**Kick-off: handheld belt sander for pipes and railings**

Railing fitters, stainless fabricators and restoration crews derust, grind and polish tubes that are already welded in place. With flat sanders they leave facets. They need a two-handed, mains-powered pipe belt sander whose belt wraps the tube.

**Work**
- Tubes of 20 to 50 mm outside diameter, fixed at both ends. The belt must cover at least 120 degrees of the tube at once.
- Customers stock 40 x 760 mm abrasive belts, which vary by 5 mm either way in length. The tool must take these, and belts must change without tools.
- Belt speed adjustable from 4 m/s or less for polishing to 9 m/s or more for rust, with at least 60 N of belt pull at the top setting.
- Spells of about five minutes at full load, with pauses between them.

**Handling**
- No more than 4.5 kg, cord included.
- The main grip, with any control on it, no more than 80 mm across, for gloved hands.
- The second grip must be interchangeable with the M8 screw-in grips that crews already own. It must stand 150 N sideways.

**Supply, safety and surroundings**
- 230 V, 50 Hz, no more than 1500 W input, with no protective earth. EN 62841-1 applies.
- Dry sites, indoors and out, with steel dust and rust in the air around the tool.

**Making it**
We build power tools, and plan 4,000 of these a year. We have no dedicated gear-cutting line, so any special gearing must be made without one. Assembly is by hand on one short bench line, so the tool should go together from units that can be built and checked separately.

**Design reasoning**

## What the tube asks of the belt

A 760 mm belt has to run straight when free and fold round a tube when pressed. That means a drive wheel, two idlers with a free span between them, and one idler that gives way by a large amount.

I put the drive wheel at the origin, the fixed idler 216 mm away and the moving one at (-95, 166). With a 60 mm wheel and 40 mm idlers the belt path is 760 mm, and the free span is 205 mm. If the moving idler comes in until the idlers are 115 mm apart, the spare belt wraps a 20 mm tube by about 134 degrees and a 50 mm tube by about 149.

The tube runs parallel to the spindle, so it passes the arms. The fixed arm is cranked to let it by; a 50 mm tube clears it by about 5 mm at full travel.

## Main choices

| Question | Taken | Weighed | Why it loses |
|---|---|---|---|
| Motor | Universal, 21,000 rpm | Two-pole induction | About 0.7 kW at under 3000 rpm weighs more than the whole 4.5 kg allowed |
| Drive | One bevel stage, 46:7 | Wheel on the motor shaft | 10 m/s at 21,000 rpm needs a 9 mm wheel, too small for a cloth belt |
| Barrel | Parallel to the belt's plane, 77 mm beside it | Along the spindle | The grip would begin beyond the gears, farther still to one side of the belt |
| Moving idler | Swinging arm | Sliding carriage | The idler moves 91 mm; a guide of that length would lie open to grit |

The belt head clamps to the gear head turned by 9 degrees. Seen along the spindle, this puts a fully wrapped 50 mm tube within about 5 mm of the barrel's axis. The middle of the second grip lies beyond the belt, so the two hands push on either side of it.

## Speed and pull

21,000 x 7/46 gives 3200 rpm at the spindle, and π x 0.060 x 3200/60 = 10 m/s. The lowest setting, 1100 rpm, gives 3.5 m/s.

The belt wraps the wheel by 125 degrees (2.19 rad). With 30 N in the slack run and friction of 0.6 on rubber, the wheel can pull 30 x (e^(0.6 x 2.19) - 1) = 82 N. That matches the 2.5 N m set for the spindle: 2.5/0.030 = 83 N. The sprung arm therefore sits on the slack run. The tread is crowned by 0.5 mm to centre the belt, and the idlers have 47 mm flanges in case it wanders.

## The sprung arm

The arm is 127 mm from pivot to idler. It swings 42 degrees in, to a peg, and 8 degrees out, to a polyurethane buffer that catches it if a belt snaps. The outward travel takes up belts to 777 mm.

A torsion spring of 4 mm wire on a 22.6 mm mean coil sits round the pivot. Its rate is 206,000 x 4⁴/(64 x 22.6 x 7.2) = 5.1 N m/rad, or 0.7 N per degree at the idler. The force there rises from an estimated 31 N to about 60 N. At full travel the wire sees 32 x 7600/(π x 4³) = 1210 MPa, which is high even for patented wire; the coil's curvature raises it to about 1400 MPa at the inner side, on every full stroke.

## Forces on the head

- **Idler axles.** At full travel the tight run carries about 140 N, so the fixed idler sees about 280 N, 30 mm below the arm. The 8 mm journal is stressed to about 120 MPa. The 6.4 mm thread relief would see about 320 MPa alone, so the 15 mm shoulder must be tight against the arm; a loose axle could break and throw its running idler. The shoulder bears on a ring of 8 to 13 mm, and 280 N x 30 mm = 8.4 N m starts to open it below about 3.8 kN. Each axle is therefore tightened to 10 N m by its flats, with threadlocker, before its idler goes on: 10/(0.2 x 0.008) gives about 6.3 kN. With the twist of tightening, the relief then sees about 260 MPa; drawn bar yields at about 375.
- **Spindle.** The wheel is loaded by about 200 N, 49.5 mm below the ball bearing's centre. With a needle bearing about 32 mm above, the 6201 takes about 500 N.
- **Collar.** 150 N on the side grip, 128 mm from the spindle, turns the head with 19 N m. An M6 pinch screw at 5 N m pulls about 4.2 kN, and 0.15 x 2 x 4.2 kN x 21 mm = 26 N m holds that load; when the grip is pressed toward the tube, the tube's push of 110 N, about 80 mm off the spindle, turns the head the other way and takes off 9 N m. The collar grips the neck below the bearing, so it does not squeeze the seat.
- **Spindle lock.** 150 N on a 130 mm wrench gives 20 N m. A pin enters the crown gear by 3 mm to hold it. Its 5 mm clip groove then sees about 420 MPa, so its bar must be quenched and tempered, which yields above 700. The wheel's M14 thread is left-hand, so running tightens it.

## A motor that fits the hand

The barrel is 64 x 68 mm, and 71 mm across with the slider. Inside it are a 61 x 50 mm stator and a 37 mm rotor, both 58 mm long. The field wire carries 5.7 A in 0.44 mm², or 13 A/mm², which suits short spells in the fan's air only.

There is no earth, so the motor housing is glass-filled nylon, and 1.25 mm of moulded insulation separates the armature core from its shaft. The fan draws air from the rear over board, brushes and windings and out at the gear case. The speed board is to be varnished against metal dust.

The slider moves a link that presses a bought switch. The slider hooks on a ledge to stay on, and a press on its tail frees it.

## Materials and processes at 4,000 a year

| Pieces | Material | Process | What it asks |
|---|---|---|---|
| Arms, gear case, bearing flange | Aluminium A380 | Die cast, then machined | Draft, cored lumps, 0.5 mm stock on seats |
| Motor housing, rear cover, doors, link | PA6-GF30 V0 | Injection moulded | Even walls, draft |
| Idlers, fan, baffle, retainer, side handle | PA6-GF30 | Injection moulded; idler seats bored | No thick lumps |
| Crown gear | Sintered steel | Pressed with its teeth, hardened, ground | Teeth that leave the punch |
| Pinion, spindle | 16MnCr5 | Turned, milled, case hardened, ground | Grinding stock, reliefs |
| Armature shaft, lock pin | 42CrMo4 | Turned | Bar sizes |
| Axles, pivot post | 11SMnPb30 | Turned | Thread reliefs |
| Wheel hub and tread | 6061-T6, NBR | Turned, rubber moulded on | A bond to the hub |
| Guard | S355 | Laser cut and bent | Bend reliefs |
| Cores | M400-50A | Stamped and stacked | One outline |

Pressing the crown gear and cutting the pinion on a five-axis mill avoids a gear-cutting line.

**Bought:** ball and needle bearings, commutator, brushes, 10 A switch, 16 A triac, potentiometer, belt, plug, clips and screws.

## Four units for one bench

1. Fit the lock and needle bearing in the gear case. Build and balance the armature, then slide it into the warmed case.
2. Fit switch, link, stator, slider and baffle in the barrel, and screw it to the case.
3. Build flange, bearing, spindle and crown gear as a unit. Grease the gears and screw it on.
4. Fit brushes, triac, board and cord, then close the cover and doors.
5. Build the belt head, clamp it on the neck, and add wheel, belt and side handle.

## Check against the brief

| Target | Verdict |
|---|---|
| 120 degrees on 20 to 50 mm tubes | Met by geometry: 134 to 149, and about 132 at least with a 755 mm belt. It takes an estimated 110 N of push with the belt standing, and more while it grinds; to be tested |
| 760 ± 5 mm belts | Met: 760 mm path, reaching 777 mm outward |
| Change without tools | Met: squeeze the arm and slip the belt off the open side |
| 4 to 9 m/s | Designed for 3.5 to 10 m/s, the top by ratio and the bottom by the speed board; to be tested |
| 60 N pull | Estimated 67 N at full load; to be tested |
| Five-minute spells | To be tested for winding temperature |
| 4.5 kg | 3.6 kg, plus about 0.13 kg of cord and wire; to be weighed |
| Grip 80 mm | Met: 71 mm over the slider, about 74 mm measured diagonally; the rim in front of the grip is larger, 78 mm high and about 87 mm from corner to corner |
| M8 grips | Met: bracket thread, and three more in the gear case |
| 150 N on the grip | Collar holds this load by calculation (19 against 26 N m); the castings are to be tested |
| 230 V, 1500 W | Designed for 1300 W, 5.7 A; to be tested |
| EN 62841-1 | To be tested. The gear case's upper windows are a little over 4 mm high outside, which keeps out a finger but not a thin test pin; what the pin can reach past fan and baffle has to be worked out before release |
| Steel dust | Sealed ball bearings, and a board to be varnished; to be tested |
| Units built separately | Met: armature, barrel, spindle unit and belt head |
| 4,000 a year, no gear line | Met by the processes above |

**Weak spots still open:** the tension spring may take a set or break from fatigue, so it needs more turns on a longer post, which lowers its force at full travel; and the speed board's component values are calculated only, so the first boards will need tuning, to be finished before release.

design.py (build123d, millimetres) builds the pieces and their assembly, and ends with product, the parts list, where each made piece names the folder of its shop programs. Its other words: bodies: what moves as one, the first standing still; joins: how the copies of a body hold; joints: a tree, each at 0 in the pose drawn; after: joints that move first; holds_by: the pair that keeps a setting, or hand, or load; stops: copies that meet at the end of a range; couples: gears, screws, belts and cables; followers: pushed along until they touch; springs: their two ends; cables: drawn only; order: each copy with the way it comes from, and how far; show: about six seconds of the product at work; stands: false if it is held, hung or bolted down; along: threaded on before the wire is fixed; bends: pressed aside as the other moves; in_place: wound, tied or threaded where it sits; yearly: how many are made in a year; spec: the ratings, loads, sizes and flows of such a product; harnesses: wires and cables with their ends, holds and runs, cut to length; fills: oil, gas, sand, potting or vacuum in a vessel, not drawn. Part 1 of 3:

FILE: design.py
"""Handheld pipe belt sander, 230 V, 1300 W, for a 40 x 760 belt."""
import math

from build123d import *


# Motor unit: the spindle is the z axis, the motor the x axis; heights count from the motor axis.
AXIS_Z = 186
RIM = (36, 39, 22, 25, 10)  # half width, half height, corner centre y and z, corner radius
BARREL = (32, 34, 10, 12, 20.5)
RIM_X, CASE_X, COVER_X, END_X, END_LEAN = 40, 56, 163.5, 285, 9
CASE_SCREWS = [(y, z) for y in (-25, 25) for z in (-29, 29)]
CASE_HALF, CASE_CORNER, CASE_Z, TOP_SLOPE = 34, 20, -17, 7
SIDE_HOLE_X, SIDE_HOLE_Y, TOP_HOLE_X, TOP_HOLE_Z, SPARE_DEPTH = 26.5, 34.5, 42, 40.5, 14.5
TAB_HALF = 14
SPIGOT_GAP = 15  # half the gap in the top of the gear case's spigot
BAND_END, BAND_DEPTH = 22.5, 0.3  # the sunk band along each flank widens from the retainer's tab to the rear cover
REGISTER_D, REGISTER_Z = 62, -13.5
FLANGE_SCREWS, FLANGE_SCREW_DEPTH = [(x, y) for x in (-25, 25) for y in (-25, 25)], 12
GASKET_T, FLANGE_T, NECK_D, NECK_SHOULDER, NECK_Z = 0.5, 4, 42, 48, -29
FLANGE_Z = CASE_Z - GASKET_T
STOCK = 0.5  # left on cast faces that are machined

# Bearings: bore, outside, width
B6201, B629, B607, B608, BK0810 = (12, 32, 10), (9, 26, 8), (7, 19, 6), (8, 22, 7), (8, 12, 10)
MAIN_BEARING_Z, BOSS_Z, FRONT_BEARING_X, REAR_BEARING_X = -32.5, 0, 42, 191
NEEDLE_SEAT, FRONT_SEAT = BK0810[1] - 0.03, B629[1] - 0.01
BORE_GROOVE_D, BORE_GROOVE_W = 33.7, 1.3  # DIN 472 32
RETAINER_X = FRONT_BEARING_X + B629[2]

# Spiral bevel pair 46:7, so 21,000 rpm at the motor give 3200 at the spindle
MODULE, CROWN_TEETH, PINION_TEETH, FACE_WIDTH, BACKLASH = 1.25, 46, 7, 7.5, 0.18
PRESSURE, SPIRAL, ADDENDUM, DEDENDUM, SHIFT = 23, 30, 0.85, 1.15, 0.32  # heights in modules
CROWN_BOTTOM, CROWN_BACK, CROWN_TOP = MAIN_BEARING_Z + B6201[2], -11, -6.5
KEY_Z, KEY_W, KEY_L, KEYWAY_SHAFT, KEYWAY_HUB = -14, 4, 10, 3.5, 7.8  # DIN 6885 A
SHOULDER_Z, NOSE_Z, ADAPTER_T = -51, -74, 4
PINION_BORE, PINION_DEPTH, PINION_HUB, CROSS_PIN_X, CROSS_PIN_D = 7, 9, 13, 38, 2.5
LOCK_Y, LOCK_D, LOCK_SEAL_Z, LOCK_SEAT_Z, LOCK_STROKE, BUTTON_TOP, LOCK_HOLE = 15.2, 8, 6, 8, 4, 20.5, 6.5

# Motor
STACK_X, STACK, ROTOR_D, AIR_GAP, SLOTS, COIL_END = 93, 58, 37, 0.5, 12, 13
STATOR_D, STATOR_W, YOKE, POLE_NECK, COIL_TOP, STATOR_SCREWS = 64, 50, 5.5, 14, 24, [(0, 28.9), (0, -28.9)]
SLOT_FLOOR, SLOT_TOP, WEDGE_W, WEDGE_T = 11.3, 17.15, 3.2, 0.5
SHAFT_D, WAIST_D, TAIL_D, SLEEVE_D, SLEEVE_X, FAN_X, FAN_D, BAFFLE_X = 11.5, 10, 9, 12.5, 70, 54, 60, 64
MAGNET, MAGNET_X, TAIL_END = (5, 12, 4), REAR_BEARING_X + B607[2] + 1, 205.5  # bore, outside, width
COMMUTATOR_X, COMMUTATOR_D, COMMUTATOR_BORE, COMMUTATOR_L, BRUSH_X, BRUSH_TOP, BRUSH_TAB_Z = 166, 22, 11.5, 16, 176, 29.2, 25.5
HOLDER, HOLDER_T, HOLDER_R, HOLDER_Z, HOLDER_L, HOLDER_GAP = (9.1, 6.1), 0.6, 0.5, 13, 15.6, 0.2
CATCH_W, CATCH_H, CATCH_Z = 3.4, 1.4, 11.2  # windows in the holder for the brush cap's ears
VOLTS, WATTS, AMPS, RPM = 230, 1300, 5.7, 21000

# Switch, speed board and cord
SLIDER_X, SLIDER_L, SLIDER_Y, STROKE, ROCK_X, ROCK, NUB_Z = 92, 34, -32.4, 7, 92, 5, 5.6
LINK_Y, LINK_T, PRONG_X = -27.3, 2, 87.5
SWITCH_AT, SWITCH, SWITCH_HOLES, PLUNGER_L = (222, -18.2, 0), (26, 12, 18), [(0, 11), (0, -11)], 16
PLUNGER_X = SWITCH_AT[0] + SWITCH[0] / 2
LOCK_SPRING, RETURN_SPRING = (0.7, 10, BUTTON_TOP - 2 - LOCK_SEAT_Z), (0.6, 7, PLUNGER_L - 0.1)  # wire, outside, fitted length
SPINE_Y, SPINE_T = 4.5, 3
BOARD_X, BOARD_Y, BOARD, BOARD_HOLES = 242, 17.5, (72, 40, 1.6), [(-17, -1), (17, -1)]
SINK_X, SINK_Y, SINK_T, TRIAC_LEG_END, TRIAC_SPLAY = 174, 21, 1.2, 21, 5
WIRE_PADS = {"J1": (-1, 17), "J2": (-23, 17), "J3": (-27, -16.5), "J4": (-33, 15), "J5": (-24.5, 6), "J6": (-24.5, 0), "J7": (-21, -8)}
DIAL_X, DIAL_Z, DIAL_D, DIAL_W, DIAL_TURN, SPEEDS = 271, 13.5, 28, 5, 280, 6
CORD_Z, CORD_D, CLAMP_X, CLAMP_Y, CLAMP_T, CLAMP_PITCH, SLEEVE_SEAT_X, SLEEVE_L = -18, 6.7, 268, -2, 3.5, 13.4, 284, 72
DOOR_SCREW_X, DOOR_SEAT_Z, COVER_SCREW_Z, COVER_SEAT_X, COVER_GATE_X, COVER_WALL = 202, 28.4, -4, 282.3, 215, 2.2
PLUG_AT, HANK_R, HANK_LOOPS, HANK_PITCH = (490, 43, 130), 57, 5, 3.8  # the 2 m cord is packed in a hank, taped to the plug's neck

# Belt head, in its own frame, which is turned about the spindle
HEAD_TURN = 9
ARM_Z, ARM_T, ARM_DRAFT = -47, 14, 1.5
ARM_TOP = ARM_Z + ARM_T
FIXED_TIP, HANDLE_AT, PIVOT, LUGS = (-216, 0), (-89, -92), (-18, 65), [(-153, -45.5), (-15, -45.5)]
SWING_TIP, SPRING_CONE = (-77, 101), (-15, 33)  # from the pivot
SWING_IDLER = (PIVOT[0] + SWING_TIP[0], PIVOT[1] + SWING_TIP[1])
EAR_Z, EAR_T, ROOT_Z, ROOT_T, ROOT_R, POST_THREAD, POST_H = -45, 7.5, -44.5, 6, 16.5, 10.5, 41
PIVOT_D, BUSH_D, BUSH_L, PIVOT_HUB = 12, 14, 20, 18
SWING_OUT, SWING_IN, STOP_D, HEEL_ANGLE, HEEL_TIP = -8, 42, 9, -12, (29, -5, 3)
BUFFER_R, BUFFER_W, BUFFER_T, HEEL_FACE = 24.5, 14, 8, HEEL_TIP[1] - HEEL_TIP[2]
SLIT_ANGLE, SLIT_W, PINCH_R, PINCH_SEAT = 60, 2, 35, 19
HANDLE_BOLT, HANDLE_STUD = 20, 12
SPRING_WIRE, SPRING_R, SPRING_PITCH, SPRING_TURNS, SPRING_LEG, HOOK_R, HOOK_L = 4, 11.3, 4.15, 7, 33, 12, 10
BELT_Z, BELT_W, BELT_T = -77, 40, 0.8
WHEEL_D, WHEEL_W, HUB_D, HUB_RECESS, HUB_THREAD = 60, 44, 49, 15, 20
WRENCH_PITCH, WRENCH_D, WRENCH_DEPTH, LIGHTENING_R, LIGHTENING_D, LIGHTENING_ANGLES = 30, 5, 10, 16, 13, (58, 122, 238, 302)
IDLER_D, IDLER_FLANGE, IDLER_W, IDLER_SPACER, IDLER_SEAT = 40, 47, 46, 30, B608[1] - 0.09
GUARD_T, GUARD_R, GUARD_X, GUARD_END, GUARD_H, GUARD_WRAP, GUARD_TAB, GUARD_HOLE = 1.5, 37.7, 3, -168, 54, 115, 16, 5.5

CUT, KEEP = Mode.SUBTRACT, Mode.INTERSECT
ON = (Align.CENTER, Align.CENTER, Align.MIN)
X, Y, Z = Vector(1, 0, 0), Vector(0, 1, 0), Vector(0, 0, 1)
SIDES = (-1, 1)
END_FACE = Plane(origin=(END_X, 0, 0), x_dir=Y, z_dir=X.rotate(Axis.Y, -END_LEAN))


# Sketch and feature helpers

def polar(radius, angle):
    return Vector(radius, 0).rotate(Axis.Z, angle)


def level(z):
    return Plane.XY.offset(z)


def side(y):
    """Sketch plane with x and z as its axes; it faces -y."""
    return Plane.XZ.offset(-y)


def across(x):
    return Plane.YZ.offset(x)


def contour(arcs, inset=0):
    """A face bounded counter-clockwise by arcs (x, y, radius; negative if hollow) or corners (x, y) and their tangents."""
    arcs = [(Vector(a[0], a[1]), a[2] - inset if len(a) > 2 else 0) for a in arcs]
    normals = []
    for (p, r), (q, s) in zip(arcs, arcs[1:] + arcs[:1]):
        normals.append(math.degrees(math.atan2((q - p).Y, (q - p).X) - math.acos((r - s) / (q - p).length)))
    edges = []
    for k, ((p, r), (q, s)) in enumerate(zip(arcs, arcs[1:] + arcs[:1])):
        before, after = normals[k - 1], normals[k]
        if r:
            turn = (after - before) % (360 if r > 0 else -360)
            edges.append(Edge.make_three_point_arc(*[p + polar(r, before + turn * t) for t in (0, 0.5, 1)]))
        edges.append(Edge.make_line(p + polar(r, after), q + polar(s, after)))
    return Face(Wire(edges))


def oblong(x0, x1, y0, y1, r=0):
    (x0, x1), (y0, y1) = sorted((x0, x1)), sorted((y0, y1))
    corners = [(x0 + r, y0 + r), (x1 - r, y0 + r), (x1 - r, y1 - r), (x0 + r, y1 - r)]
    return contour([(*c, r) if r else c for c in corners])


def prism(plane, face, height, draft=0, both=False):
    """The face extruded from the plane, narrowing by the draft angle."""
    solid = Solid.extrude(face, Z * abs(height))
    if draft:
        solid = solid.draft(solid.faces().sort_by(Axis.Z)[1:-1], Plane.XY, draft)
    if both:
        solid = solid.fuse(solid.mirror(Plane.XY))
    elif height < 0:
        solid = solid.mirror(Plane.XY)
    return plane * solid


def peg(at, way, d, length, draft=0):
    """A round boss or pin of diameter d at its root."""
    plane = Plane(origin=at, z_dir=way)
    if draft:
        return Solid.make_cone(d / 2, d / 2 - length * math.tan(math.radians(draft)), length, plane)
    return Solid.make_cylinder(d / 2, length, plane)


def lead_in(at, way, d):
    """A cone at the mouth of a seat of diameter d."""
    return peg(at, way, d + 0.7, 2.5, 20)


def revolved(profile):
    """A piece that is one revolve about z of corners (radius, z) or (radius, z, fillet)."""
    with BuildPart() as piece:
        with BuildSketch(Plane.XZ) as sketch:
            Polygon(*[p[:2] for p in profile], align=None)
            for r, z, radius in (p for p in profile if len(p) > 2):
                fillet(sketch.vertices().sort_by_distance((r, z, 0))[0], radius)
        revolve(axis=Axis.Z)
    return piece.part


def ring(bore, outside, length):
    return revolved([(bore / 2, 0), (outside / 2, 0), (outside / 2, length), (bore / 2, length)])


def section(shape, inset=0):
    """The body's cross-section: four round corners joined by crowned sides."""
    w, h, y, z, r = shape
    flank = (z * z / (w - y - r) + w - y + r) / 2
    top = (y * y / (h - z - r) + h - z + r) / 2
    a, b = math.degrees(math.asin(z / (flank - r))), math.degrees(math.acos(y / (top - r)))
    p, m, q = [Vector(y, z) + polar(r - inset, angle) for angle in (a, (a + b) / 2, b)]
    with BuildSketch() as sketch:
        with BuildLine():
            for s in SIDES:
                ThreePointArc((s * p.X, -p.Y), (s * (w - inset), 0), (s * p.X, p.Y))
                ThreePointArc((-q.X, s * q.Y), (0, s * (h - inset)), (q.X, s * q.Y))
                for t in SIDES:
                    ThreePointArc(*[(s * v.X, t * v.Y) for v in (p, m, q)])
        make_face()
    return sketch.face()


def shell(*rows):
    """A body along x through rows of (x or plane, section, inset)."""
    return Solid.make_loft([(x if isinstance(x, Plane) else across(x)) * section(shape, inset).outer_wire() for x, shape, inset in rows], ruled=True)


# Belt head

def cored(z, face, depth, draft=4):
    """A cast pocket with a rounded floor."""
    pocket = prism(level(z), face, depth, draft)
    return pocket.fillet(0.8, pocket.faces().sort_by(Axis.Z)[-1 if depth > 0 else 0].edges())


def arm_pockets(faces):
    """Pockets from above and below that leave an I-section."""
    return [cored(z, face, depth) for face in faces for z, depth in ((ARM_TOP, -4.5), (ARM_Z, 6))]


def arc_slot(radius, first, last, width):
    with BuildSketch() as slot:
        SlotArc(Edge.make_three_point_arc(*[polar(radius, a) for a in (first, (first + last) / 2, last)]), width)
    return slot.face()


def stop_peg():
    """From the pivot to the peg that holds the spring's leg and stops the swing arm's heel"""
    return (Vector(HEEL_TIP[:2]) + polar(HEEL_TIP[2] + STOP_D / 2, 60)).rotate(Axis.Z, HEEL_ANGLE + SWING_IN)


def buffer_place():
    return Pos(*PIVOT, EAR_Z) * Rot(0, 0, HEEL_ANGLE + SWING_OUT) * Pos(BUFFER_R, HEEL_FACE)


def buffer_outline():
    """A block with a dovetail at its back."""
    half = [(BUFFER_W / 2, -BUFFER_W), (BUFFER_W / 2 - 1, 4 - BUFFER_W), (BUFFER_W / 2, 5.5 - BUFFER_W), (BUFFER_W / 2, 0)]
    return half + [(-x, y) for x, y in half[::-1]]


def make_stop_buffer():  # 90 Shore A; it catches the swing arm when a belt snaps
    with BuildPart() as buffer:
        with BuildSketch() as sketch:
            Polygon(*buffer_outline(), align=None)
            fillet(sketch.vertices(), 1)
        extrude(amount=BUFFER_T)
    return buffer.part


def buffer_seat():
    """A dovetail pocket that backs on the collar"""
    floor, w = Plane(buffer_place()), BUFFER_W / 2
    pocket = contour([(1.28 - w, 1 - BUFFER_W, 1), (w - 1.28, 1 - BUFFER_W, 1), (w - 1.5, 6 - BUFFER_W), (1.5 - w, 6 - BUFFER_W)])
    return prism(floor, oblong(-w - 3, w + 7, -BUFFER_W - 8.5, 3.5 - BUFFER_W, 1.5), BUFFER_T, ARM_DRAFT), prism(floor, pocket, ARM_TOP - EAR_Z, -ARM_DRAFT)


def axle_pad(at):
    """Stock on the seat of an idler axle."""
    return peg((*at, ARM_Z), -Z, 17, STOCK, 20)


def post_pad():
    return peg((*PIVOT, EAR_Z), Z, 20, STOCK, 20)


def fixed_arm_plan(inset=0):
    """The cranked beam with its collar, and the handle bracket."""
    beam = [(0, 0, 34), (-51, 19, -20), (-166, 23, -35), (*FIXED_TIP, 13.5), (-168, 6, 45), (-11, -34, 5), (-1, -37.2, -3)]
    return contour(beam, inset), contour([(*HANDLE_AT, 9), (-75.7, -7.5, 3), (-120.7, -12, 3)], inset)


def tip_pockets(at, heading, extra=0):
    """Coring under an arm's tip, round the axle's boss"""
    return [cored(ARM_Z - STOCK, Pos(at) * arc_slot(8.2, a + 20, a + 160, 3 + extra), 8 + STOCK + extra, 3) for a in (heading, heading + 180)]


def collar_pockets(extra=0):
    """Coring under the collar and behind the guard's lugs"""
    slots = [(arc_slot(27.5, a, b, 6 + extra), depth) for a, b, depth in ((SLIT_ANGLE + 19, 118, 15.5), (135, 232, 11.5), (251, SLIT_ANGLE + 310, 15.5))]
    slots += [(contour([(26.5, -7.5, 3), (25, -11.5, 3), (34, -8, 3.5)], -extra / 2).rotate(Axis.Z, SLIT_ANGLE), 15.5)]  # in the long pinch lug
    slots += [(contour(arcs, -extra / 2), 15.5) for arcs in ([(-20.5, -32, 2.6), (-10, -34.2, 2)], [(-155, -38, 1.7), (-151, -38, 1.7)])]
    return [cored(EAR_Z - EAR_T, face, depth + extra, 2.5) for face, depth in slots]


def fixed_arm_casting():
    beam, bracket = fixed_arm_plan()
    with BuildSketch() as pockets:
        add(fixed_arm_plan(4.5)[0])
        add(contour([(*HANDLE_AT, 9), (-72.5, -5), (-125, -10)]), mode=CUT)
        add(contour([(-119.9, -12), (-112.6, -34.5), (-79.2, -34.5), (-76.9, -8)]))
        add(contour([(*HANDLE_AT, 5), (-79.6, -39), (-111.2, -39)]))
        with Locations(Location(FIXED_TIP, -32)):
            Rectangle(24, 40, mode=CUT)
        with Locations(Location(HANDLE_AT, 8)):
            Rectangle(30, 16, mode=CUT)
        Circle(34, mode=CUT)
        add(oblong(-25, 10, -45, 0), mode=CUT)
        fillet([v for face in pockets.faces() for v in sharp_corners(face)], 2)
    with BuildPart() as arm:
        for face in (beam, bracket, *[contour([(x, y, 5.5), (x, y + 5.5, 5.5)]) for x, y in LUGS]):
            add(prism(level(ARM_Z), face, ARM_T, ARM_DRAFT))
        clamp = level(ARM_Z).rotated((0, 0, SLIT_ANGLE))
        add(prism(clamp, oblong(25, PINCH_R + 7, -PINCH_SEAT - 1, 10, 3), ARM_T, ARM_DRAFT))  # pinch lugs
        stop = Vector(*PIVOT, EAR_Z) + stop_peg()
        ear = contour([(*PIVOT, 16), (-23, 20, 5), (2, 30, 5), (11, 53, 7), (stop.X, stop.Y, 6.5), (-2.5, 80.5, -5)])
        add([prism(level(ARM_Z), ear, EAR_Z - ARM_Z, 3), prism(level(ARM_Z), ear, EAR_Z - EAR_T - ARM_Z, 3) - peg((0, 0, ARM_Z), -Z, 55, EAR_T, -5)])
        add(peg((*PIVOT, ARM_Z), -Z, 18, POST_THREAD + ARM_Z - EAR_Z, 3))
        block, pocket = buffer_seat()
        add([peg(stop, Z, STOP_D, 13, ARM_DRAFT), block, axle_pad(FIXED_TIP), post_pad()])
        add([pocket, cored(EAR_Z - EAR_T, Pos(stop.X, stop.Y) * Face(Wire.make_circle(3)), 4.5, 10)], mode=CUT)  # the peg's root is cored
        add(arm_pockets(pockets.faces()) + [cored(ARM_TOP, arc_slot(27.5, 135, 232, 5.5), -4.5)], mode=CUT)
        add(collar_pockets() + tip_pockets(FIXED_TIP, 58), mode=CUT)
        add([peg((*at, ARM_TOP - 4.5), Z, 6, 0.3, 10) for at in ((-175, -25), (-131, -24), (-96, -24), (-94, -52), (-63, -21), (-41, -26))])  # ejector pads
        add(prism(clamp.offset(ARM_T), oblong(23.5, 52, -2, 2, 1.2), -ARM_T, 2), mode=CUT)
        add(peg((0, 0, ARM_Z), Z, NECK_D - STOCK, ARM_T, 2), mode=CUT)
        add([peg((*at, ARM_Z - STOCK), Z, d, ARM_T + STOCK, 2) for d, places in ((6.2, (FIXED_TIP, HANDLE_AT)), (3.8, LUGS)) for at in places], mode=CUT)
        add(peg((*PIVOT, EAR_Z - POST_THREAD), Z, 6.2, POST_THREAD + STOCK, 2), mode=CUT)
    return arm.part


def sharp_corners(face):
    """The vertices at which a face's outline has a kink."""
    def kinked(v):
        a, b = [e.tangent_at(0 if (e @ 0 - Vector(v)).length < 1e-3 else 1) for e in face.edges() if e.distance_to(v) < 1e-4]
        return abs(a.dot(b)) < 0.99
    return [v for v in face.vertices() if kinked(v)]


def make_fixed_arm():
    pinch, way = polar(PINCH_R, SLIT_ANGLE) + Z * (ARM_Z + ARM_T / 2), polar(1, SLIT_ANGLE - 90)
    with BuildPart() as arm:
        add(fixed_arm_casting())
        add([axle_pad(FIXED_TIP), post_pad()], mode=CUT)
        with Locations(level(ARM_TOP)):
            Hole(NECK_D / 2)
            with Locations(FIXED_TIP, HANDLE_AT, PIVOT):
                Hole(4)  # M8
            with Locations(*LUGS):
                Hole(2.5)  # M5
        add([peg(pinch, way, 6.6, PINCH_SEAT), peg(pinch, -way, 6, 12), peg(pinch + way * PINCH_SEAT, way, 12, 3)], mode=CUT)  # M6
        add(prism(level(ARM_Z).rotated((0, 0, SLIT_ANGLE)), oblong(15, 30, -SLIT_W / 2, SLIT_W / 2), ARM_T), mode=CUT)
    return arm.part


def heel_plan(inset=0):
    """The finger behind the pivot, which swings between the buffer and the stop peg"""
    return contour([(5, *HEEL_TIP[1:]), HEEL_TIP, (5, 9, 3)], inset).rotate(Axis.Z, HEEL_ANGLE)


def swing_arm_plan(inset=0):
    return contour([(0, 0, ROOT_R), (-47, 76, 35.5), (*SWING_TIP, 12.5), (-50, 77, -4)], inset)


def swing_window():
    """The plane of the shallow window in the inner flank."""
    out, along = polar(1, 200), polar(1, 110)
    return Plane(origin=out * ROOT_R + along * 12 + Z * (ARM_TOP - 5.5), x_dir=along, z_dir=out)


def swing_arm_casting():
    with BuildSketch() as pocket:
        add(swing_arm_plan(4.5))
        add(contour([(-65, 120), (-65, 8), (20, 28), (20, 120)]), mode=KEEP)
        fillet(sharp_corners(pocket.face()), 2.5)
    with BuildPart() as arm:
        add(prism(level(ARM_Z), swing_arm_plan(), ARM_T, ARM_DRAFT))
        add(arm_pockets(pocket.faces()), mode=CUT)
        add(peg((*SPRING_CONE, ARM_TOP - 5), Z, 17, 14.5, 17))
        add(prism(level(ARM_TOP - 5), Pos(SPRING_CONE) * oblong(5, 13, -1.2, 1.2).rotate(Axis.Z, 200), 4.5, 5))  # rib that ties the cone to the wall
        add(peg((-34, 80, ARM_TOP - 4.5), Z, 6, 0.3, 10))  # ejector pad
        add([peg((*SPRING_CONE, ARM_Z + 6), Z, 11.5, 9, 15), peg((*SPRING_CONE, ARM_TOP), Z, SPRING_WIRE + 1.4, 10, 2)], mode=CUT)
        add(peg((0, 0, ARM_Z), Z, 42, ROOT_Z - ARM_Z, 5), mode=CUT)  # lap over the fixed arm's ear
        for face in (contour([(0, 0, 14), (18, -6, 6), (18, 22, 3), (-17, 15, 2)]), oblong(-1, 20, -19, 0)):  # room for the spring's coil and leg
            add(prism(level(ARM_TOP), face, ROOT_Z + ROOT_T - ARM_TOP, 3), mode=CUT)
        add(prism(level(ROOT_Z), heel_plan(), ROOT_T, ARM_DRAFT))
        add([peg((0, 0, ROOT_Z + ROOT_T), Z, PIVOT_HUB, BUSH_L - ROOT_T, ARM_DRAFT), axle_pad(SWING_TIP)])  # the hub stands inside the spring
        add(tip_pockets(SWING_TIP, 0), mode=CUT)
        add(prism(swing_window(), oblong(-8, 8, -3, 3, 1), -1.2, 28), mode=CUT)
        add([peg((*SWING_TIP, ARM_Z - STOCK), Z, 6.2, ARM_T + STOCK, 2), peg((0, 0, ROOT_Z), Z, BUSH_D - 0.6, BUSH_L, 1.5), lead_in((0, 0, ROOT_Z), Z, BUSH_D)], mode=CUT)
    return arm.part


def make_swing_arm():
    with BuildPart() as arm:
        add(swing_arm_casting())
        add(axle_pad(SWING_TIP), mode=CUT)
        with Locations(level(ROOT_Z + BUSH_L)):
            Hole(BUSH_D / 2)
            with Locations(SWING_TIP):
                Hole(4)  # M8
    return arm.part


def pivot_post_profile():
    shoulder, journal = ROOT_Z + BUSH_L - EAR_Z + 0.3, PIVOT_D / 2 - 0.02
    return [(0, -POST_THREAD), (3.2, -POST_THREAD), (4, 0.8 - POST_THREAD), (4, -2), (3.2, -2), (3.2, 0), (journal, 0), (journal, shoulder),  # M8
            (8.6, shoulder), (8.6, POST_H - 2), (10.5, POST_H - 2), (10.5, POST_H - 1), (6, POST_H), (0, POST_H)]


def make_pivot_post():
    with BuildPart() as post:
        add(revolved(pivot_post_profile()))
        with Locations((0, 0, POST_H)):
            Box(24, 1.5, 3.2, mode=CUT)
    return post.part


def spring_heading():
    """The direction in which the straight leg runs from its peg into the coil."""
    at = stop_peg()
    return 180 + math.degrees(math.atan2(at.Y, at.X) - math.asin((SPRING_R + (SPRING_WIRE + STOP_D) / 2 - 0.2) / at.length))


def spring_coil():
    """Degrees of coil, and the straight length from the coil to the hook's bend."""
    cone = Vector(SPRING_CONE)
    heading = math.degrees(math.atan2(cone.Y, cone.X) + math.asin((SPRING_R - 0.25) / cone.length))
    return SPRING_TURNS * 360 + heading - spring_heading(), math.sqrt(cone.length ** 2 - SPRING_R ** 2) - HOOK_R


def make_tension_spring():
    angle, leg = spring_coil()
    out = polar(1, angle + 90)
    with BuildPart() as spring:
        with BuildLine():
            coil = Helix(SPRING_PITCH, SPRING_PITCH * angle / 360, SPRING_R)
        with BuildSketch(Plane(coil @ 0, z_dir=Y)):
            Circle(SPRING_WIRE / 2)
        sweep(is_frenet=True)
        add(peg(coil @ 0, -Y, SPRING_WIRE, SPRING_LEG))
        with BuildLine():
            corner = coil @ 1 + out * (leg + HOOK_R)
            FilletPolyline(coil @ 1, corner, corner - Z * (HOOK_R + HOOK_L), radius=HOOK_R)
        with BuildSketch(Plane(coil @ 1, z_dir=out)):
            Circle(SPRING_WIRE / 2)
        sweep()
    return spring.part


def idler_axle_profile():
    seat = BELT_Z - ARM_Z + IDLER_SPACER / 2 + B608[2]
    groove = seat - IDLER_SPACER - 2 * B608[2]  # DIN 471 8
    return [(0, groove - 3), (3.5, groove - 3), (4, groove - 2.5), (4, groove - 0.9), (3.8, groove - 0.9), (3.8, groove), (4, groove), (4, seat),
            (5.75, seat), (5.75, -5), (7.5, -5), (7.5, 0), (3.2, 0), (3.2, 2), (4, 2), (4, ARM_T - 0.8), (3.2, ARM_T), (0, ARM_T)]  # M8


def make_idler_axle():
    with BuildPart() as axle:
        add(revolved(idler_axle_profile()))
        add([prism(level(-5), oblong(-8, 8, s * 6.5, s * 9), 5) for s in SIDES], mode=CUT)  # spanner flats
        with Locations((0, 0, ARM_T)):
            Box(10, 1.5, 3, mode=CUT)
    return axle.part


def make_idler(stock=0):
    """Hub and tread hang from a ringed top face; the coring is open below."""
    r, end, seat = IDLER_D / 2, IDLER_W / 2, IDLER_SEAT / 2 - stock
    bore = [(9.6, IDLER_SPACER / 2), (seat, IDLER_SPACER / 2), (seat, end - 1), (seat + 0.4, end), (13.2, end)]
    rings = [(13.4, end - 0.7), (15, end - 0.7), (15.2, end - 0.2), (16.6, end - 0.2), (16.8, end - 0.6)]
    coring = [(r - 2.5, 0.6 - end), (r - 3, end - 3.4, 0.8), (13.7, end - 3.4, 0.8)]
    rim = [(r + 0.5, end - 0.6), (r + 1, end), (IDLER_FLANGE / 2, end, 0.5), (IDLER_FLANGE / 2, end - 1.7, 0.5), (r, end - 2.3)]
    low_rim, low_bore = [[(p[0], -p[1], *p[2:]) for p in half[::-1]] for half in (rim, bore)]
    return revolved([(9.3, 0)] + bore + rings + rim + low_rim + coring + low_bore)


def wheel_hub_profile():
    r, end = HUB_D / 2, WHEEL_W / 2
    return [(7, end), (7, end - HUB_THREAD), (HUB_RECESS / 2, end - HUB_THREAD), (HUB_RECESS / 2, -end), (r - 0.5, -end), (r, 0.5 - end), (r, end - 0.5), (r - 0.5, end)]


def make_wheel_hub():  # M14 x 2 left-hand, which the belt's drag tightens
    with BuildPart() as hub:
        add(revolved(wheel_hub_profile()))
        add([peg((s * WRENCH_PITCH / 2, 0, -WHEEL_W / 2), Z, WRENCH_D, WRENCH_DEPTH) for s in SIDES], mode=CUT)  # for a grinder's flat pin wrench
        with Locations(*[polar(LIGHTENING_R, a) for a in LIGHTENING_ANGLES]):
            Hole(LIGHTENING_D / 2)
    return hub.part


def make_wheel_tread():
    end = WHEEL_W / 2 - 1
    with BuildPart() as tread:
        with BuildSketch(Plane.XZ):
            with BuildLine():
                crown = ThreePointArc((WHEEL_D / 2 - 0.5, -end), (WHEEL_D / 2, 0), (WHEEL_D / 2 - 0.5, end))
                Polyline(crown @ 1, (HUB_D / 2, end), (HUB_D / 2, -end), crown @ 0)
            make_face()
        revolve(axis=Axis.Z)
    return tread.part


def make_wheel_adapter():
    return ring(14.5, 29, ADAPTER_T)


def make_idler_spacer():
    return ring(8.2, 11.5, IDLER_SPACER)


def make_belt():
    wheels = [(0, 0, WHEEL_D / 2), (*SWING_IDLER, IDLER_D / 2), (*FIXED_TIP, IDLER_D / 2)]
    with BuildPart() as belt:
        with BuildSketch():
            add(contour(wheels, -BELT_T))
            add(contour(wheels), mode=CUT)
        extrude(amount=BELT_W / 2, both=True)
    return belt.part


def guard_wall(end):
    with BuildSketch() as wall:
        add(contour([(end, -GUARD_H), (end, -0.3), (GUARD_END + 4, -4.3, 4), (GUARD_END + 4, 4 - GUARD_H, 4)]))
        add([oblong(x - GUARD_TAB / 2 - 1.5, x + GUARD_TAB / 2 + 1.5, -3 * GUARD_T, 0) for x, _ in LUGS], mode=CUT)  # bend reliefs
    return wall.face()


def make_guard():
    t, r = GUARD_T, GUARD_R
    with BuildPart() as guard:
        with BuildSketch(across(GUARD_X)):
            add(oblong(-r, t - r, -GUARD_H, -0.3))
        revolve(axis=Axis((GUARD_X, 0, 0), Z), revolution_arc=GUARD_WRAP)
        add(prism(side(t - r), guard_wall(GUARD_X), t))
        for x, y in LUGS:
            tab = contour([(t - r, -3 * t), (-r - t, -2 * t, 2 * t), (y, 0), (y, -t), (-r - t, -2 * t, -t), (-r, -3 * t)])
            add([prism(across(x), tab, GUARD_TAB / 2, both=True), prism(level(0), contour([(x - GUARD_TAB / 2, y), (x, y - 0.1, GUARD_TAB / 2), (x + GUARD_TAB / 2, y)]), -t)])
            add(peg((x, y, 0), -Z, GUARD_HOLE, t), mode=CUT)
    return guard.part


def make_handle_bolt():  # ISO 4017 M8
    with BuildPart() as bolt:
        with BuildSketch():
            RegularPolygon(6.5, 6, major_radius=False)
        extrude(amount=5.3)
        add(revolved([(0, 0), (4, 0), (4, 0.7 - HANDLE_BOLT), (3.3, -HANDLE_BOLT), (0, -HANDLE_BOLT)]))
    return bolt.part


def handle_bolt_place():
    return Location((0, 0, HANDLE_STUD - HANDLE_BOLT), (180, 0, 0))


def make_side_handle():
    end = -AXIS_Z - ARM_Z
    with BuildPart() as handle:
        add(revolved([(0, 0), (9.5, 0, 0.6), (10.5, -15, 3), (26.8, -15.5, 0.8), (27.2, -12.5, 0.8), (29.5, -12.5, 1), (29.5, -18.3, 1.5), (15, -18.7, 2),
                      (18.2, -80, 1200), (17, end + 5.5, 1.2), (19.7, end + 5, 1.2), (19.7, end, 1.5), (15, end), (13.9, -75), (11.8, -18.5, 2), (7, -16.5, 2), (0, -16.5)]))
        add(handle_bolt_place() * make_handle_bolt(), mode=CUT)
    return handle.part


# Gear head

def case_plan(inset=0):
    c = CASE_HALF - CASE_CORNER
    return contour([(c, c, CASE_CORNER), (-c, c, CASE_CORNER), (-c, -c, CASE_CORNER), (c, -c, CASE_CORNER)], inset)


def case_top(z):
    return Plane(origin=(0, 0, z), x_dir=X.rotate(Axis.Y, -TOP_SLOPE), z_dir=Z.rotate(Axis.Y, -TOP_SLOPE))


def case_body(proud=0):
    """The gear room's outside: drafted sides, a chamfered shoulder and a top that falls to the nose."""
    c, wires = CASE_HALF - CASE_CORNER, []
    for plane, inset in ((level(CASE_Z + 1), 0), (level(-4), 1), (case_top(13), 5), (case_top(16.5), 13)):
        r = CASE_CORNER - inset + proud
        wires.append(plane * contour([(RIM_X + 3, c + r), (-c, c, r), (-c, -c, r), (RIM_X + 3, -c - r)]).outer_wire())
    return Solid.make_loft(wires, ruled=True)


def case_outlets():
    """Air outlets through the hood and under the gear room."""
    windows = [oblong(s * 6.5, s * 14, z, z + 5.6, 1.2) for s in SIDES for z in (22.5, 30)]
    slots = [oblong(6.2 * k - 17.5, 6.2 * k - 13.5, -31.5, -18.5, 1) for k in range(6)]
    return [prism(across(CASE_X + 4), w, -47, 1) for w in windows] + [prism(across(RIM_X + 5), s, -5.5, 3) for s in slots]


def case_pockets(extra=0):
    """Coring from the fan room, round the bearing boss"""
    beside = [(16.5, -11, 2), (28, -11, 2), (24.5, 13, 2), (13, 15.5, 2), (0, 0, -17.3)]
    outer = [(20.8, 7, 1.5), (25.5, 7, 1.5), (24.2, 12.5, 1.5), (19, 13.3, 1.5)]
    upper = [(17.5, 10.5, 1.6), (20, 13.5, 1.6), (14, 18.5, 1.6), (9.5, 18.5, 1.6), (10.5, 16.3, 1.6)]
    pockets = [prism(across(RIM_X + 5), contour(arcs, -extra), -depth - extra, 2) for arcs, depth in ((beside, 13), (outer, 24), (upper, 19.5))]
    hood = [prism(across(RETAINER_X), oblong(-y - extra, y + extra, low - extra, high + extra, 1.6), -depth - extra, 2)
            for y, low, high, depth in ((1.8, 25, 32.6, 24), (4.8, 19, 28.5, 28), (7.5, 17.6, 24.5, 33))]
    return pockets + [pocket.mirror(Plane.XZ) for pocket in pockets] + hood


def tab_notches(play=0):
    return prism(across(CASE_X + 3), oblong(-42, 42, play - TAB_HALF, TAB_HALF - play), RETAINER_X - CASE_X - 3, 8)


def spare_holes():
    """Mouth and direction of the three M8 holes that also take the side handle."""
    return [((SIDE_HOLE_X, s * SIDE_HOLE_Y, 0), Y * -s) for s in SIDES] + [((TOP_HOLE_X, 0, TOP_HOLE_Z), -Z)]


def gear_case_casting():
    with BuildPart() as fan_room:
        add(shell((RIM_X + 3.5, RIM, 5), (CASE_X + 3, RIM, 4.4)))
        add([prism(across(RIM_X), contour([(y, z, 5.2), (1.3 * y, 1.3 * z, 10)]), 20, 2) for y, z in CASE_SCREWS], mode=CUT)
        add(peg((RIM_X, 0, 0), X, 34, RETAINER_X - RIM_X, 2), mode=CUT)
    with BuildPart() as case:
        add(shell((RIM_X, RIM, 0), (CASE_X, RIM, 0)))
        add(prism(level(0), oblong(RIM_X, 70, -50, 50), 45, 1, both=True), mode=KEEP)
        add([prism(across(RIM_X + 1), contour([(y, z, 4.3), (y, z / 3, 4.3)]), -1, 20) for y, z in CASE_SCREWS])
        add(shell((CASE_X, RIM, 2.65), (CASE_X + 2.5, RIM, 2.8)))  # spigot into the motor housing
        body = case_body()
        add(body.fillet(2, [e for e in body.edges() if e.bounding_box().min.Z > 5 and e.center().X < RIM_X]))
        hood = [(14, [(1, -6), (24, -20), (44, -20), (44, 20), (24, 20), (1, 6)]), (39.5, [(28, -4), (37, -17), (44, -17), (44, 17), (37, 17), (28, 4)])]
        add(Solid.make_loft([level(z) * contour(corners).outer_wire() for z, corners in hood], ruled=True))
        add([prism(side(s * 16.5), contour([(28, 20), (55, 20), (50, 39.5, 2.5), (39, 39, 3)]), 3, both=True) & prism(level(20), oblong(25, 58, s * 13.8, s * 19.1), 23, 3) for s in SIDES])
        add(prism(case_top(16), contour([(-19, 9, 1), (-19, -9, 1), (-9, -5.5), (4, -5.5), (4, 5.5), (-9, 5.5)]), 1.3, 30))  # crest
        add(prism(level(13), oblong(11, 15, LOCK_Y - 6, LOCK_Y + 6, 1), BUTTON_TOP - 13.5, 5))  # fence behind the lock button
        add(peg((TOP_HOLE_X, 0, 38), Z, 15, TOP_HOLE_Z - 38, 10))
        for s in SIDES:
            cheek = prism(side(s * 23), contour([(-24, 5), (-3, 3), (3, 12), (3, 24), (-24, 24)]), -s * 14)
            add(case_body(0.6) & cheek)
            boss = contour([(SIDE_HOLE_X, 0, 9), (SIDE_HOLE_X - 8, -14.5, 1), (SIDE_HOLE_X + 8, -14.5, 1)])
            add(prism(side(s * 30), boss, -s * (SIDE_HOLE_Y - 30), 8))
            add(prism(side(s * SIDE_HOLE_Y), oblong(SIDE_HOLE_X - 4.5, SIDE_HOLE_X + 4.5, -13.5, -6.5, 1), s * 4, 5), mode=CUT)
        add(fan_room.part, mode=CUT)
        add(prism(across(RIM_X + 2), oblong(-6.3, 6.3, 28.5, 37, 0.8), 6.5, 2))  # metal round the top hole
        add(case_outlets(), mode=CUT)
        add(case_pockets(), mode=CUT)
        add([peg((CASE_X + 3, y, z), -X, 5.3, 20, 1.2) for y, z in CASE_SCREWS], mode=CUT)
        add([prism(across(CASE_X), contour([(y, z, 6), (1.3 * y, 1.3 * z, 11)]), 4) for y, z in CASE_SCREWS], mode=CUT)
        add([tab_notches(), prism(across(CASE_X), oblong(-SPIGOT_GAP, SPIGOT_GAP, 30, 40), 4)], mode=CUT)
        add(prism(level(CASE_Z + 1), case_plan(), -1 - STOCK, 3))
        add([gear_room(), peg((RETAINER_X, 0, 0), -X, B629[1] - STOCK, B629[2], 2), peg((FRONT_BEARING_X + 1, 0, 0), -X, 23.5, 22, 2)], mode=CUT)
        add(prism(level(LOCK_SEAT_Z + 12), oblong(-10.7, 10.7, LOCK_Y - 7.7, LOCK_Y + 7.7, 3), -12, 2), mode=CUT)
        add([lead_in((RETAINER_X, 0, 0), -X, B629[1]), lead_in((0, LOCK_Y, LOCK_SEAT_Z), -Z, LOCK_D)], mode=CUT)
        add([peg(at, way, 6.3, SPARE_DEPTH + 0.5, 2) for at, way in spare_holes()[:2]], mode=CUT)
        add([peg((*at, CASE_Z - STOCK), Z, 3.1, 9, 2) for at in FLANGE_SCREWS], mode=CUT)
    return case.part


def gear_room_cone(extra=0):
    return revolved([(0, CASE_Z - 1), (REGISTER_D / 2 - STOCK + extra, CASE_Z - 1), (30 + extra, -4), (24 + extra, 22), (0, 22)])


def gear_room():
    with BuildPart() as room:
        add(gear_room_cone())
        add(case_top(0) * revolved([(0, -30), (40, -30), (40, 4), (19, 13.5), (0, 13.5)]), mode=KEEP)
        add(prism(level(20), contour([(0, 0, 10), (0, LOCK_Y, 8)]), BOSS_Z - 20, 2), mode=CUT)
        add(prism(level(20), oblong(-13.5, 13.5, LOCK_Y - 10.5, 36, 5), LOCK_SEAT_Z - 23, 2), mode=CUT)
        add([peg((0, 0, BOSS_Z), Z, BK0810[1] - STOCK, BK0810[2] + 1.5, 2), lead_in((0, 0, BOSS_Z), Z, BK0810[1])])
    return room.part


def make_gear_case():
    with BuildPart() as case:
        add(gear_case_casting())
        add(prism(level(CASE_Z), case_plan(-1), -2), mode=CUT)
        add([peg((0, 0, CASE_Z), Z, REGISTER_D, REGISTER_Z - CASE_Z), peg((0, 0, BOSS_Z), Z, NEEDLE_SEAT, BK0810[2] + 0.5)], mode=CUT)
        add([peg((0, LOCK_Y, BOSS_Z), Z, LOCK_D, 12), peg((FRONT_BEARING_X, 0, 0), X, FRONT_SEAT, B629[2])], mode=CUT)
        add([peg((x, y, CASE_Z), Z, 4, FLANGE_SCREW_DEPTH) for x, y in FLANGE_SCREWS], mode=CUT)  # M4
        add([peg(at, way, 8, SPARE_DEPTH) for at, way in spare_holes()], mode=CUT)
    return case.part


def bearing_flange_casting():
    under, seat = FLANGE_Z - FLANGE_T, MAIN_BEARING_Z + B6201[2]
    with BuildPart() as flange:
        add(prism(level(FLANGE_Z + STOCK), case_plan(), -FLANGE_T - STOCK, 3))
        add(revolved([(0, FLANGE_Z + 3), (REGISTER_D / 2 + 0.4, FLANGE_Z + 3), (REGISTER_D / 2 + STOCK, FLANGE_Z), (30, under), (28, NECK_Z, 2),
                      (NECK_SHOULDER / 2 + 0.3, NECK_Z), (NECK_SHOULDER / 2, ARM_TOP - STOCK), (NECK_D / 2 + 0.7, ARM_TOP - STOCK), (NECK_D / 2 + 0.3, ARM_Z), (0, ARM_Z)]))
        add(revolved([(0, FLANGE_Z + 3), (28, FLANGE_Z + 3), (25, NECK_Z + 3, 1.5), (20.2, NECK_Z + 3, 1.5), (19.8, seat + 3, 1), (13.8, seat + 3),
                      (13.5, seat - STOCK), (B6201[1] / 2 - 0.75, seat - STOCK), (B6201[1] / 2 + 0.3, ARM_Z), (0, ARM_Z)]), mode=CUT)
        add([peg((x, y, FLANGE_Z + STOCK), -Z, 4.9, FLANGE_T + STOCK, 2.5) for x, y in FLANGE_SCREWS], mode=CUT)
    return flange.part


def make_bearing_flange():  # the belt head's collar seats on the shoulder, and grips the neck below the bearing
    spigot, neck = REGISTER_D / 2 - 0.02, NECK_D / 2 - 0.02
    with BuildPart() as flange:
        add(bearing_flange_casting())
        add(revolved([(spigot, FLANGE_Z), (45, FLANGE_Z), (45, FLANGE_Z + 3), (spigot - 0.5, FLANGE_Z + 3), (spigot, FLANGE_Z + 2.5)]), mode=CUT)
        add(revolved([(neck - 0.5, ARM_Z), (25, ARM_Z), (25, ARM_TOP), (neck, ARM_TOP), (neck, ARM_Z + 0.5)]), mode=CUT)
        add(peg((0, 0, ARM_Z), Z, B6201[1], MAIN_BEARING_Z + B6201[2] - ARM_Z), mode=CUT)
        add(peg((0, 0, MAIN_BEARING_Z), -Z, BORE_GROOVE_D, BORE_GROOVE_W), mode=CUT)
    return flange.part


def make_gasket():  # keeps the grease in
    with BuildPart() as gasket:
        with BuildSketch():
            add(case_plan())
            Circle(REGISTER_D / 2 + 0.1, mode=CUT)
            with Locations(*FLANGE_SCREWS):
                Circle(2.15, mode=CUT)
        extrude(amount=GASKET_T)
    return gasket.part


def bevel_point(teeth, height, toe=False):
    """Radius and z of a point above the pitch cone, at the teeth's heel or toe; the cone's apex is the origin."""
    mate = CROWN_TEETH + PINION_TEETH - teeth
    slant = math.hypot(teeth, mate)
    share = 1 - toe * FACE_WIDTH / (MODULE * slant / 2)
    return share * (MODULE * teeth / 2 + height * mate / slant), share * (height * teeth / slant - MODULE * mate / 2)


def bevel_gaps(teeth, shift, spiral, backlash=0):
    """Tooth gaps: spherical involutes that run toward the apex along a logarithmic spiral."""
    mate, pressure = CROWN_TEETH + PINION_TEETH - teeth, math.radians(PRESSURE)
    cone, pitch = MODULE * math.hypot(teeth, mate) / 2, math.atan(teeth / mate)
    base, twist = math.asin(math.sin(pitch) * math.cos(pressure)), math.degrees(math.tan(math.radians(spiral)) / math.sin(pitch))
    ray = Vector(teeth, 0, -mate).normalized()

    def involute(angle):
        roll = math.acos(min(1, math.cos(angle) / math.cos(base)))
        return roll / math.sin(base) - math.atan(math.tan(roll) / math.sin(base))

    def flank(height, s):
        """A point of flank s at the heel, carried along its spiral into the plane square to the pitch ray."""
        rise = (height + shift) * MODULE / cone
        half = (math.pi / 2 - 2 * shift * math.tan(pressure) + backlash / MODULE) / teeth + involute(pitch + rise) - involute(pitch)
        p = (ray * cone).rotate(Axis.Y, -math.degrees(rise)).rotate(Axis.Z, s * math.degrees(half))
        for _ in range(12):
            share = cone / p.dot(ray)
            p = (p * share).rotate(Axis.Z, twist * math.log(share))
        return p

    a, b = [Edge.make_spline([flank(ADDENDUM * k, s) for k in (-1, -0.7, -0.45, -0.1, 0.25, 0.65, 1.04)]) for s in SIDES]
    root, top = flank(-DEDENDUM, 0), flank(2 * ADDENDUM, 0)
    heel = Wire([a, b, Edge.make_three_point_arc(a @ 0, root, b @ 0), Edge.make_line(a @ 1, top), Edge.make_line(top, b @ 1)])
    cutter = Solid.make_loft([heel.scale(k / 20, about=(0, 0, 0)).rotate(Axis.Z, twist * math.log(k / 20)) for k in range(14, 22)])
    return [cutter.rotate(Axis.Z, 360 * k / teeth) for k in range(teeth)]


def crown_blank(stock=0):
    tip, bore = (ADDENDUM - SHIFT) * MODULE, B6201[0] / 2 - stock
    heel, toe = bevel_point(CROWN_TEETH, tip), bevel_point(CROWN_TEETH, tip, toe=True)
    return [(bore, CROWN_BOTTOM - stock), (10.5, CROWN_BOTTOM - stock), (10.5, CROWN_BACK, 0.8), (29.4, CROWN_BACK), (29.4, -7), (29.15, -7),
            heel, toe, (toe[0] - 0.5, CROWN_TOP), (bore, CROWN_TOP)]


def crown_holes(play=0):
    """The keyway and the three holes for the spindle lock."""
    return [prism(level(0), oblong(0, KEYWAY_HUB + play, -KEY_W / 2 - play, KEY_W / 2 + play, 0.25), 50, both=True)] + [peg(polar(LOCK_Y, a) - Z * 50, Z, LOCK_HOLE + play, 100) for a in (90, 210, 330)]


def make_crown_gear(stock=0):
    with BuildPart() as gear:
        add(revolved(crown_blank(stock)))
        add(crown_holes() + bevel_gaps(CROWN_TEETH, -SHIFT, -SPIRAL, BACKLASH), mode=CUT)
    return gear.part


def pinion_blank(stock=0):
    tip, hub, bore, back = (ADDENDUM + SHIFT) * MODULE, PINION_HUB / 2, PINION_BORE / 2 - stock, -FRONT_BEARING_X
    heel, toe = bevel_point(PINION_TEETH, tip), bevel_point(PINION_TEETH, tip, toe=True)
    return [(0, toe[1]), toe, heel, (3.3, heel[1]), (3.3, -31), (hub, -31), (hub, back), (bore, back), (bore, back + PINION_DEPTH), (0, back + PINION_DEPTH)]


def make_pinion():  # the hand of its spiral draws the front bearing against its shoulder in the gear case
    with BuildPart() as pinion:
        add(revolved(pinion_blank()))
        add(bevel_gaps(PINION_TEETH, SHIFT, SPIRAL), mode=CUT)
        add(peg((0, -10, -CROSS_PIN_X), Y, CROSS_PIN_D, 20), mode=CUT)
    return pinion.part


def spindle_profile(stock=0):
    seat, journal = B6201[0] / 2 + 0.005 + stock, BK0810[0] / 2 + stock
    return [(0, NOSE_Z), (5.7, NOSE_Z), (7, NOSE_Z + 1.3), (7, SHOULDER_Z - 6), (5.7, SHOULDER_Z - 6), (5.7, SHOULDER_Z - 3),  # M14 x 2 left-hand
            (7.2, SHOULDER_Z - 3), (7.2, SHOULDER_Z), (9.5, SHOULDER_Z), (9.5, MAIN_BEARING_Z - 1), (8.5, MAIN_BEARING_Z), (seat, MAIN_BEARING_Z),
            (seat, CROWN_TOP), (5.75, CROWN_TOP), (5.75, CROWN_TOP + 1.1), (seat, CROWN_TOP + 1.1),  # DIN 471 12
            (seat, -3), (seat - 0.5, -2), (journal, -2), (journal, 7), (journal - 0.4, 7.4), (0, 7.4)]


def make_spindle():
    with BuildPart() as spindle:
        add(revolved(spindle_profile()))
        with BuildSketch(across(KEYWAY_SHAFT)):
            with Locations((0, KEY_Z)):
                SlotOverall(KEY_L, KEY_W, rotation=90)
        extrude(amount=5, mode=CUT)
    return spindle.part


def lock_pin_profile():
    r, tip = LOCK_D / 2 - 0.04, LOCK_HOLE / 2 - 0.25
    return [(0, -5.5), (tip - 0.5, -5.5), (tip, -5), (tip, -2.2), (r, -2.2), (r, BOSS_Z - 0.8), (2.5, BOSS_Z - 0.8), (2.5, BOSS_Z), (r, BOSS_Z),  # DIN 6799 5
            (r, LOCK_SEAL_Z - 0.75), (3.2, LOCK_SEAL_Z - 0.75), (3.2, LOCK_SEAL_Z + 0.75), (r, LOCK_SEAL_Z + 0.75),
            (r, BUTTON_TOP - 7.5), (2.04, BUTTON_TOP - 7.5), (2.04, BUTTON_TOP - 2.6), (1.6, BUTTON_TOP - 2), (0, BUTTON_TOP - 2)]


def make_lock_pin():
    return revolved(lock_pin_profile())


def make_lock_button():
    skirt = LOCK_SEAT_Z + LOCK_STROKE
    with BuildPart() as button:
        add(prism(level(skirt), oblong(-10, 10, -7, 7, 2.5), BUTTON_TOP - skirt, 1))
        fillet(button.edges().group_by(Axis.Z)[-1], 1.5)
        add(prism(level(skirt), oblong(-8.4, 8.4, -5.5, 5.5, 1.2), BUTTON_TOP - 2 - skirt, 1), mode=CUT)
        add(peg((0, 0, BUTTON_TOP - 2), -Z, 7.6, 5.5, 1))
        add([peg((0, 0, BUTTON_TOP - 2), -Z, 4, 8), peg((0, 0, BUTTON_TOP), -Z, 5, 0.4, 45)], mode=CUT)
    return button.part


# Motor

def make_bearing_retainer():
    with BuildPart() as retainer:
        add(shell((RETAINER_X, RIM, 0.3), (CASE_X, RIM, 0.1)))
        add(tab_notches(0.15), mode=KEEP)
        add(peg((RETAINER_X + 3, 0, 0), -X, 36, 3, 8))  # ring behind the bearing
        add([prism(across(CASE_X), oblong(-32.5, 32.5, -20, 20), -3, 3), peg((RETAINER_X, 0, 0), X, 21, 6)], mode=CUT)
        add([prism(across(RETAINER_X), oblong(s * 16.8, s * 18.8, -8, 8), -2.5, 3) for s in SIDES])  # centre it on the bearing boss
    return retainer.part

def shaft_profile(stock=0):
    nose, front, rear = [d / 2 + stock for d in (PINION_BORE + 0.02, B629[0] + 0.006, B607[0] + 0.006)]
    middle, waist, tail, stub = SHAFT_D / 2, WAIST_D / 2, TAIL_D / 2, MAGNET[0] / 2 - 0.03
    start, end = FRONT_BEARING_X - PINION_DEPTH + 1, MAGNET_X + MAGNET[2]
    return [(0, start), (nose - 0.4, start), (nose, start + 0.6), (nose, FRONT_BEARING_X), (front, FRONT_BEARING_X), (front, RETAINER_X), (middle, RETAINER_X),
            (middle, STACK_X - 3), (waist, STACK_X - 2), (waist, COMMUTATOR_X - 3), (tail, COMMUTATOR_X - 2), (tail, REAR_BEARING_X), (rear, REAR_BEARING_X),
            (rear, MAGNET_X - 0.6), (rear - 0.4, MAGNET_X), (stub, MAGNET_X), (stub, end), (0, end)]


def make_armature_shaft():  # knurled under the fan and the insulation
    with BuildPart() as shaft:
        add(revolved(shaft_profile()))
        add(peg((0, -10, CROSS_PIN_X), Y, CROSS_PIN_D, 20), mode=CUT)
    return shaft.part


def core_bore():
    """The bore of the armature core, with two notches that key it to the insulation."""
    with BuildSketch() as bore:
        Circle(SLEEVE_D / 2)
        with PolarLocations(SLEEVE_D / 2 - 0.4, 2, start_angle=180 / SLOTS):
            Circle(1)
    return bore.sketch


def make_shaft_insulation():  # the second insulation between winding and gear head, moulded in between shaft and core
    r, neck = SLEEVE_D / 2, COMMUTATOR_BORE / 2 - 0.01
    seat, step, end = [x - SLEEVE_X for x in (STACK_X, COMMUTATOR_X, REAR_BEARING_X - 0.5)]
    with BuildPart() as sleeve:
        add(revolved([(0, 0), (r + 1.25, 0), (r + 1.25, seat), (r, seat), (r, step), (neck, step), (neck, end), (0, end)]))
        extrude(level(seat) * core_bore(), STACK, dir=Z)
        add(Pos(0, 0, -SLEEVE_X) * revolved(shaft_profile()), mode=CUT)
    return sleeve.part


def armature_slots():
    with BuildSketch() as slots:
        with PolarLocations(0, SLOTS):
            add(contour([(SLOT_FLOOR + 0.8, -1.08, 0.8), (SLOT_TOP - 0.8, -2.2, 0.8), (SLOT_TOP - 0.8, 2.2, 0.8), (SLOT_FLOOR + 0.8, 1.08, 0.8)]))
    return slots.sketch


def make_armature_core():
    with BuildPart() as core:
        with BuildSketch():
            Circle(ROTOR_D / 2)
            add([core_bore(), armature_slots()], mode=CUT)
            with PolarLocations(SLOT_TOP + WEDGE_T / 2, SLOTS):
                Rectangle(WEDGE_T, WEDGE_W, mode=CUT)
            with PolarLocations(ROTOR_D / 2, SLOTS):
                Rectangle(4, 1.8, mode=CUT)
        extrude(amount=STACK)
    return core.part


def make_slot_wedge():  # shuts a slot's mouth over the winding
    with BuildPart() as wedge:
        Box(WEDGE_T, WEDGE_W, STACK, align=ON)
    return wedge.part


def make_armature_winding():
    risers = COMMUTATOR_X - STACK_X
    with BuildPart() as winding:
        extrude(armature_slots(), STACK, dir=Z)
        add(revolved([(7.7, 0), (7.7, -COIL_END), (17.1, -COIL_END, 5), (17.1, 0)]))
        add(revolved([(7.2, STACK), (17.1, STACK), (17.1, STACK + 11, 4), (10.5, STACK + 12.5), (10.5, risers), (7.2, risers)]))
    return winding.part


def make_commutator():
    with BuildPart() as commutator:
        add(ring(COMMUTATOR_BORE, COMMUTATOR_D, COMMUTATOR_L))
        with PolarLocations(COMMUTATOR_D / 2, 2 * SLOTS):
            Box(0.8, 0.5, COMMUTATOR_L, align=ON, mode=CUT)
    return commutator.part
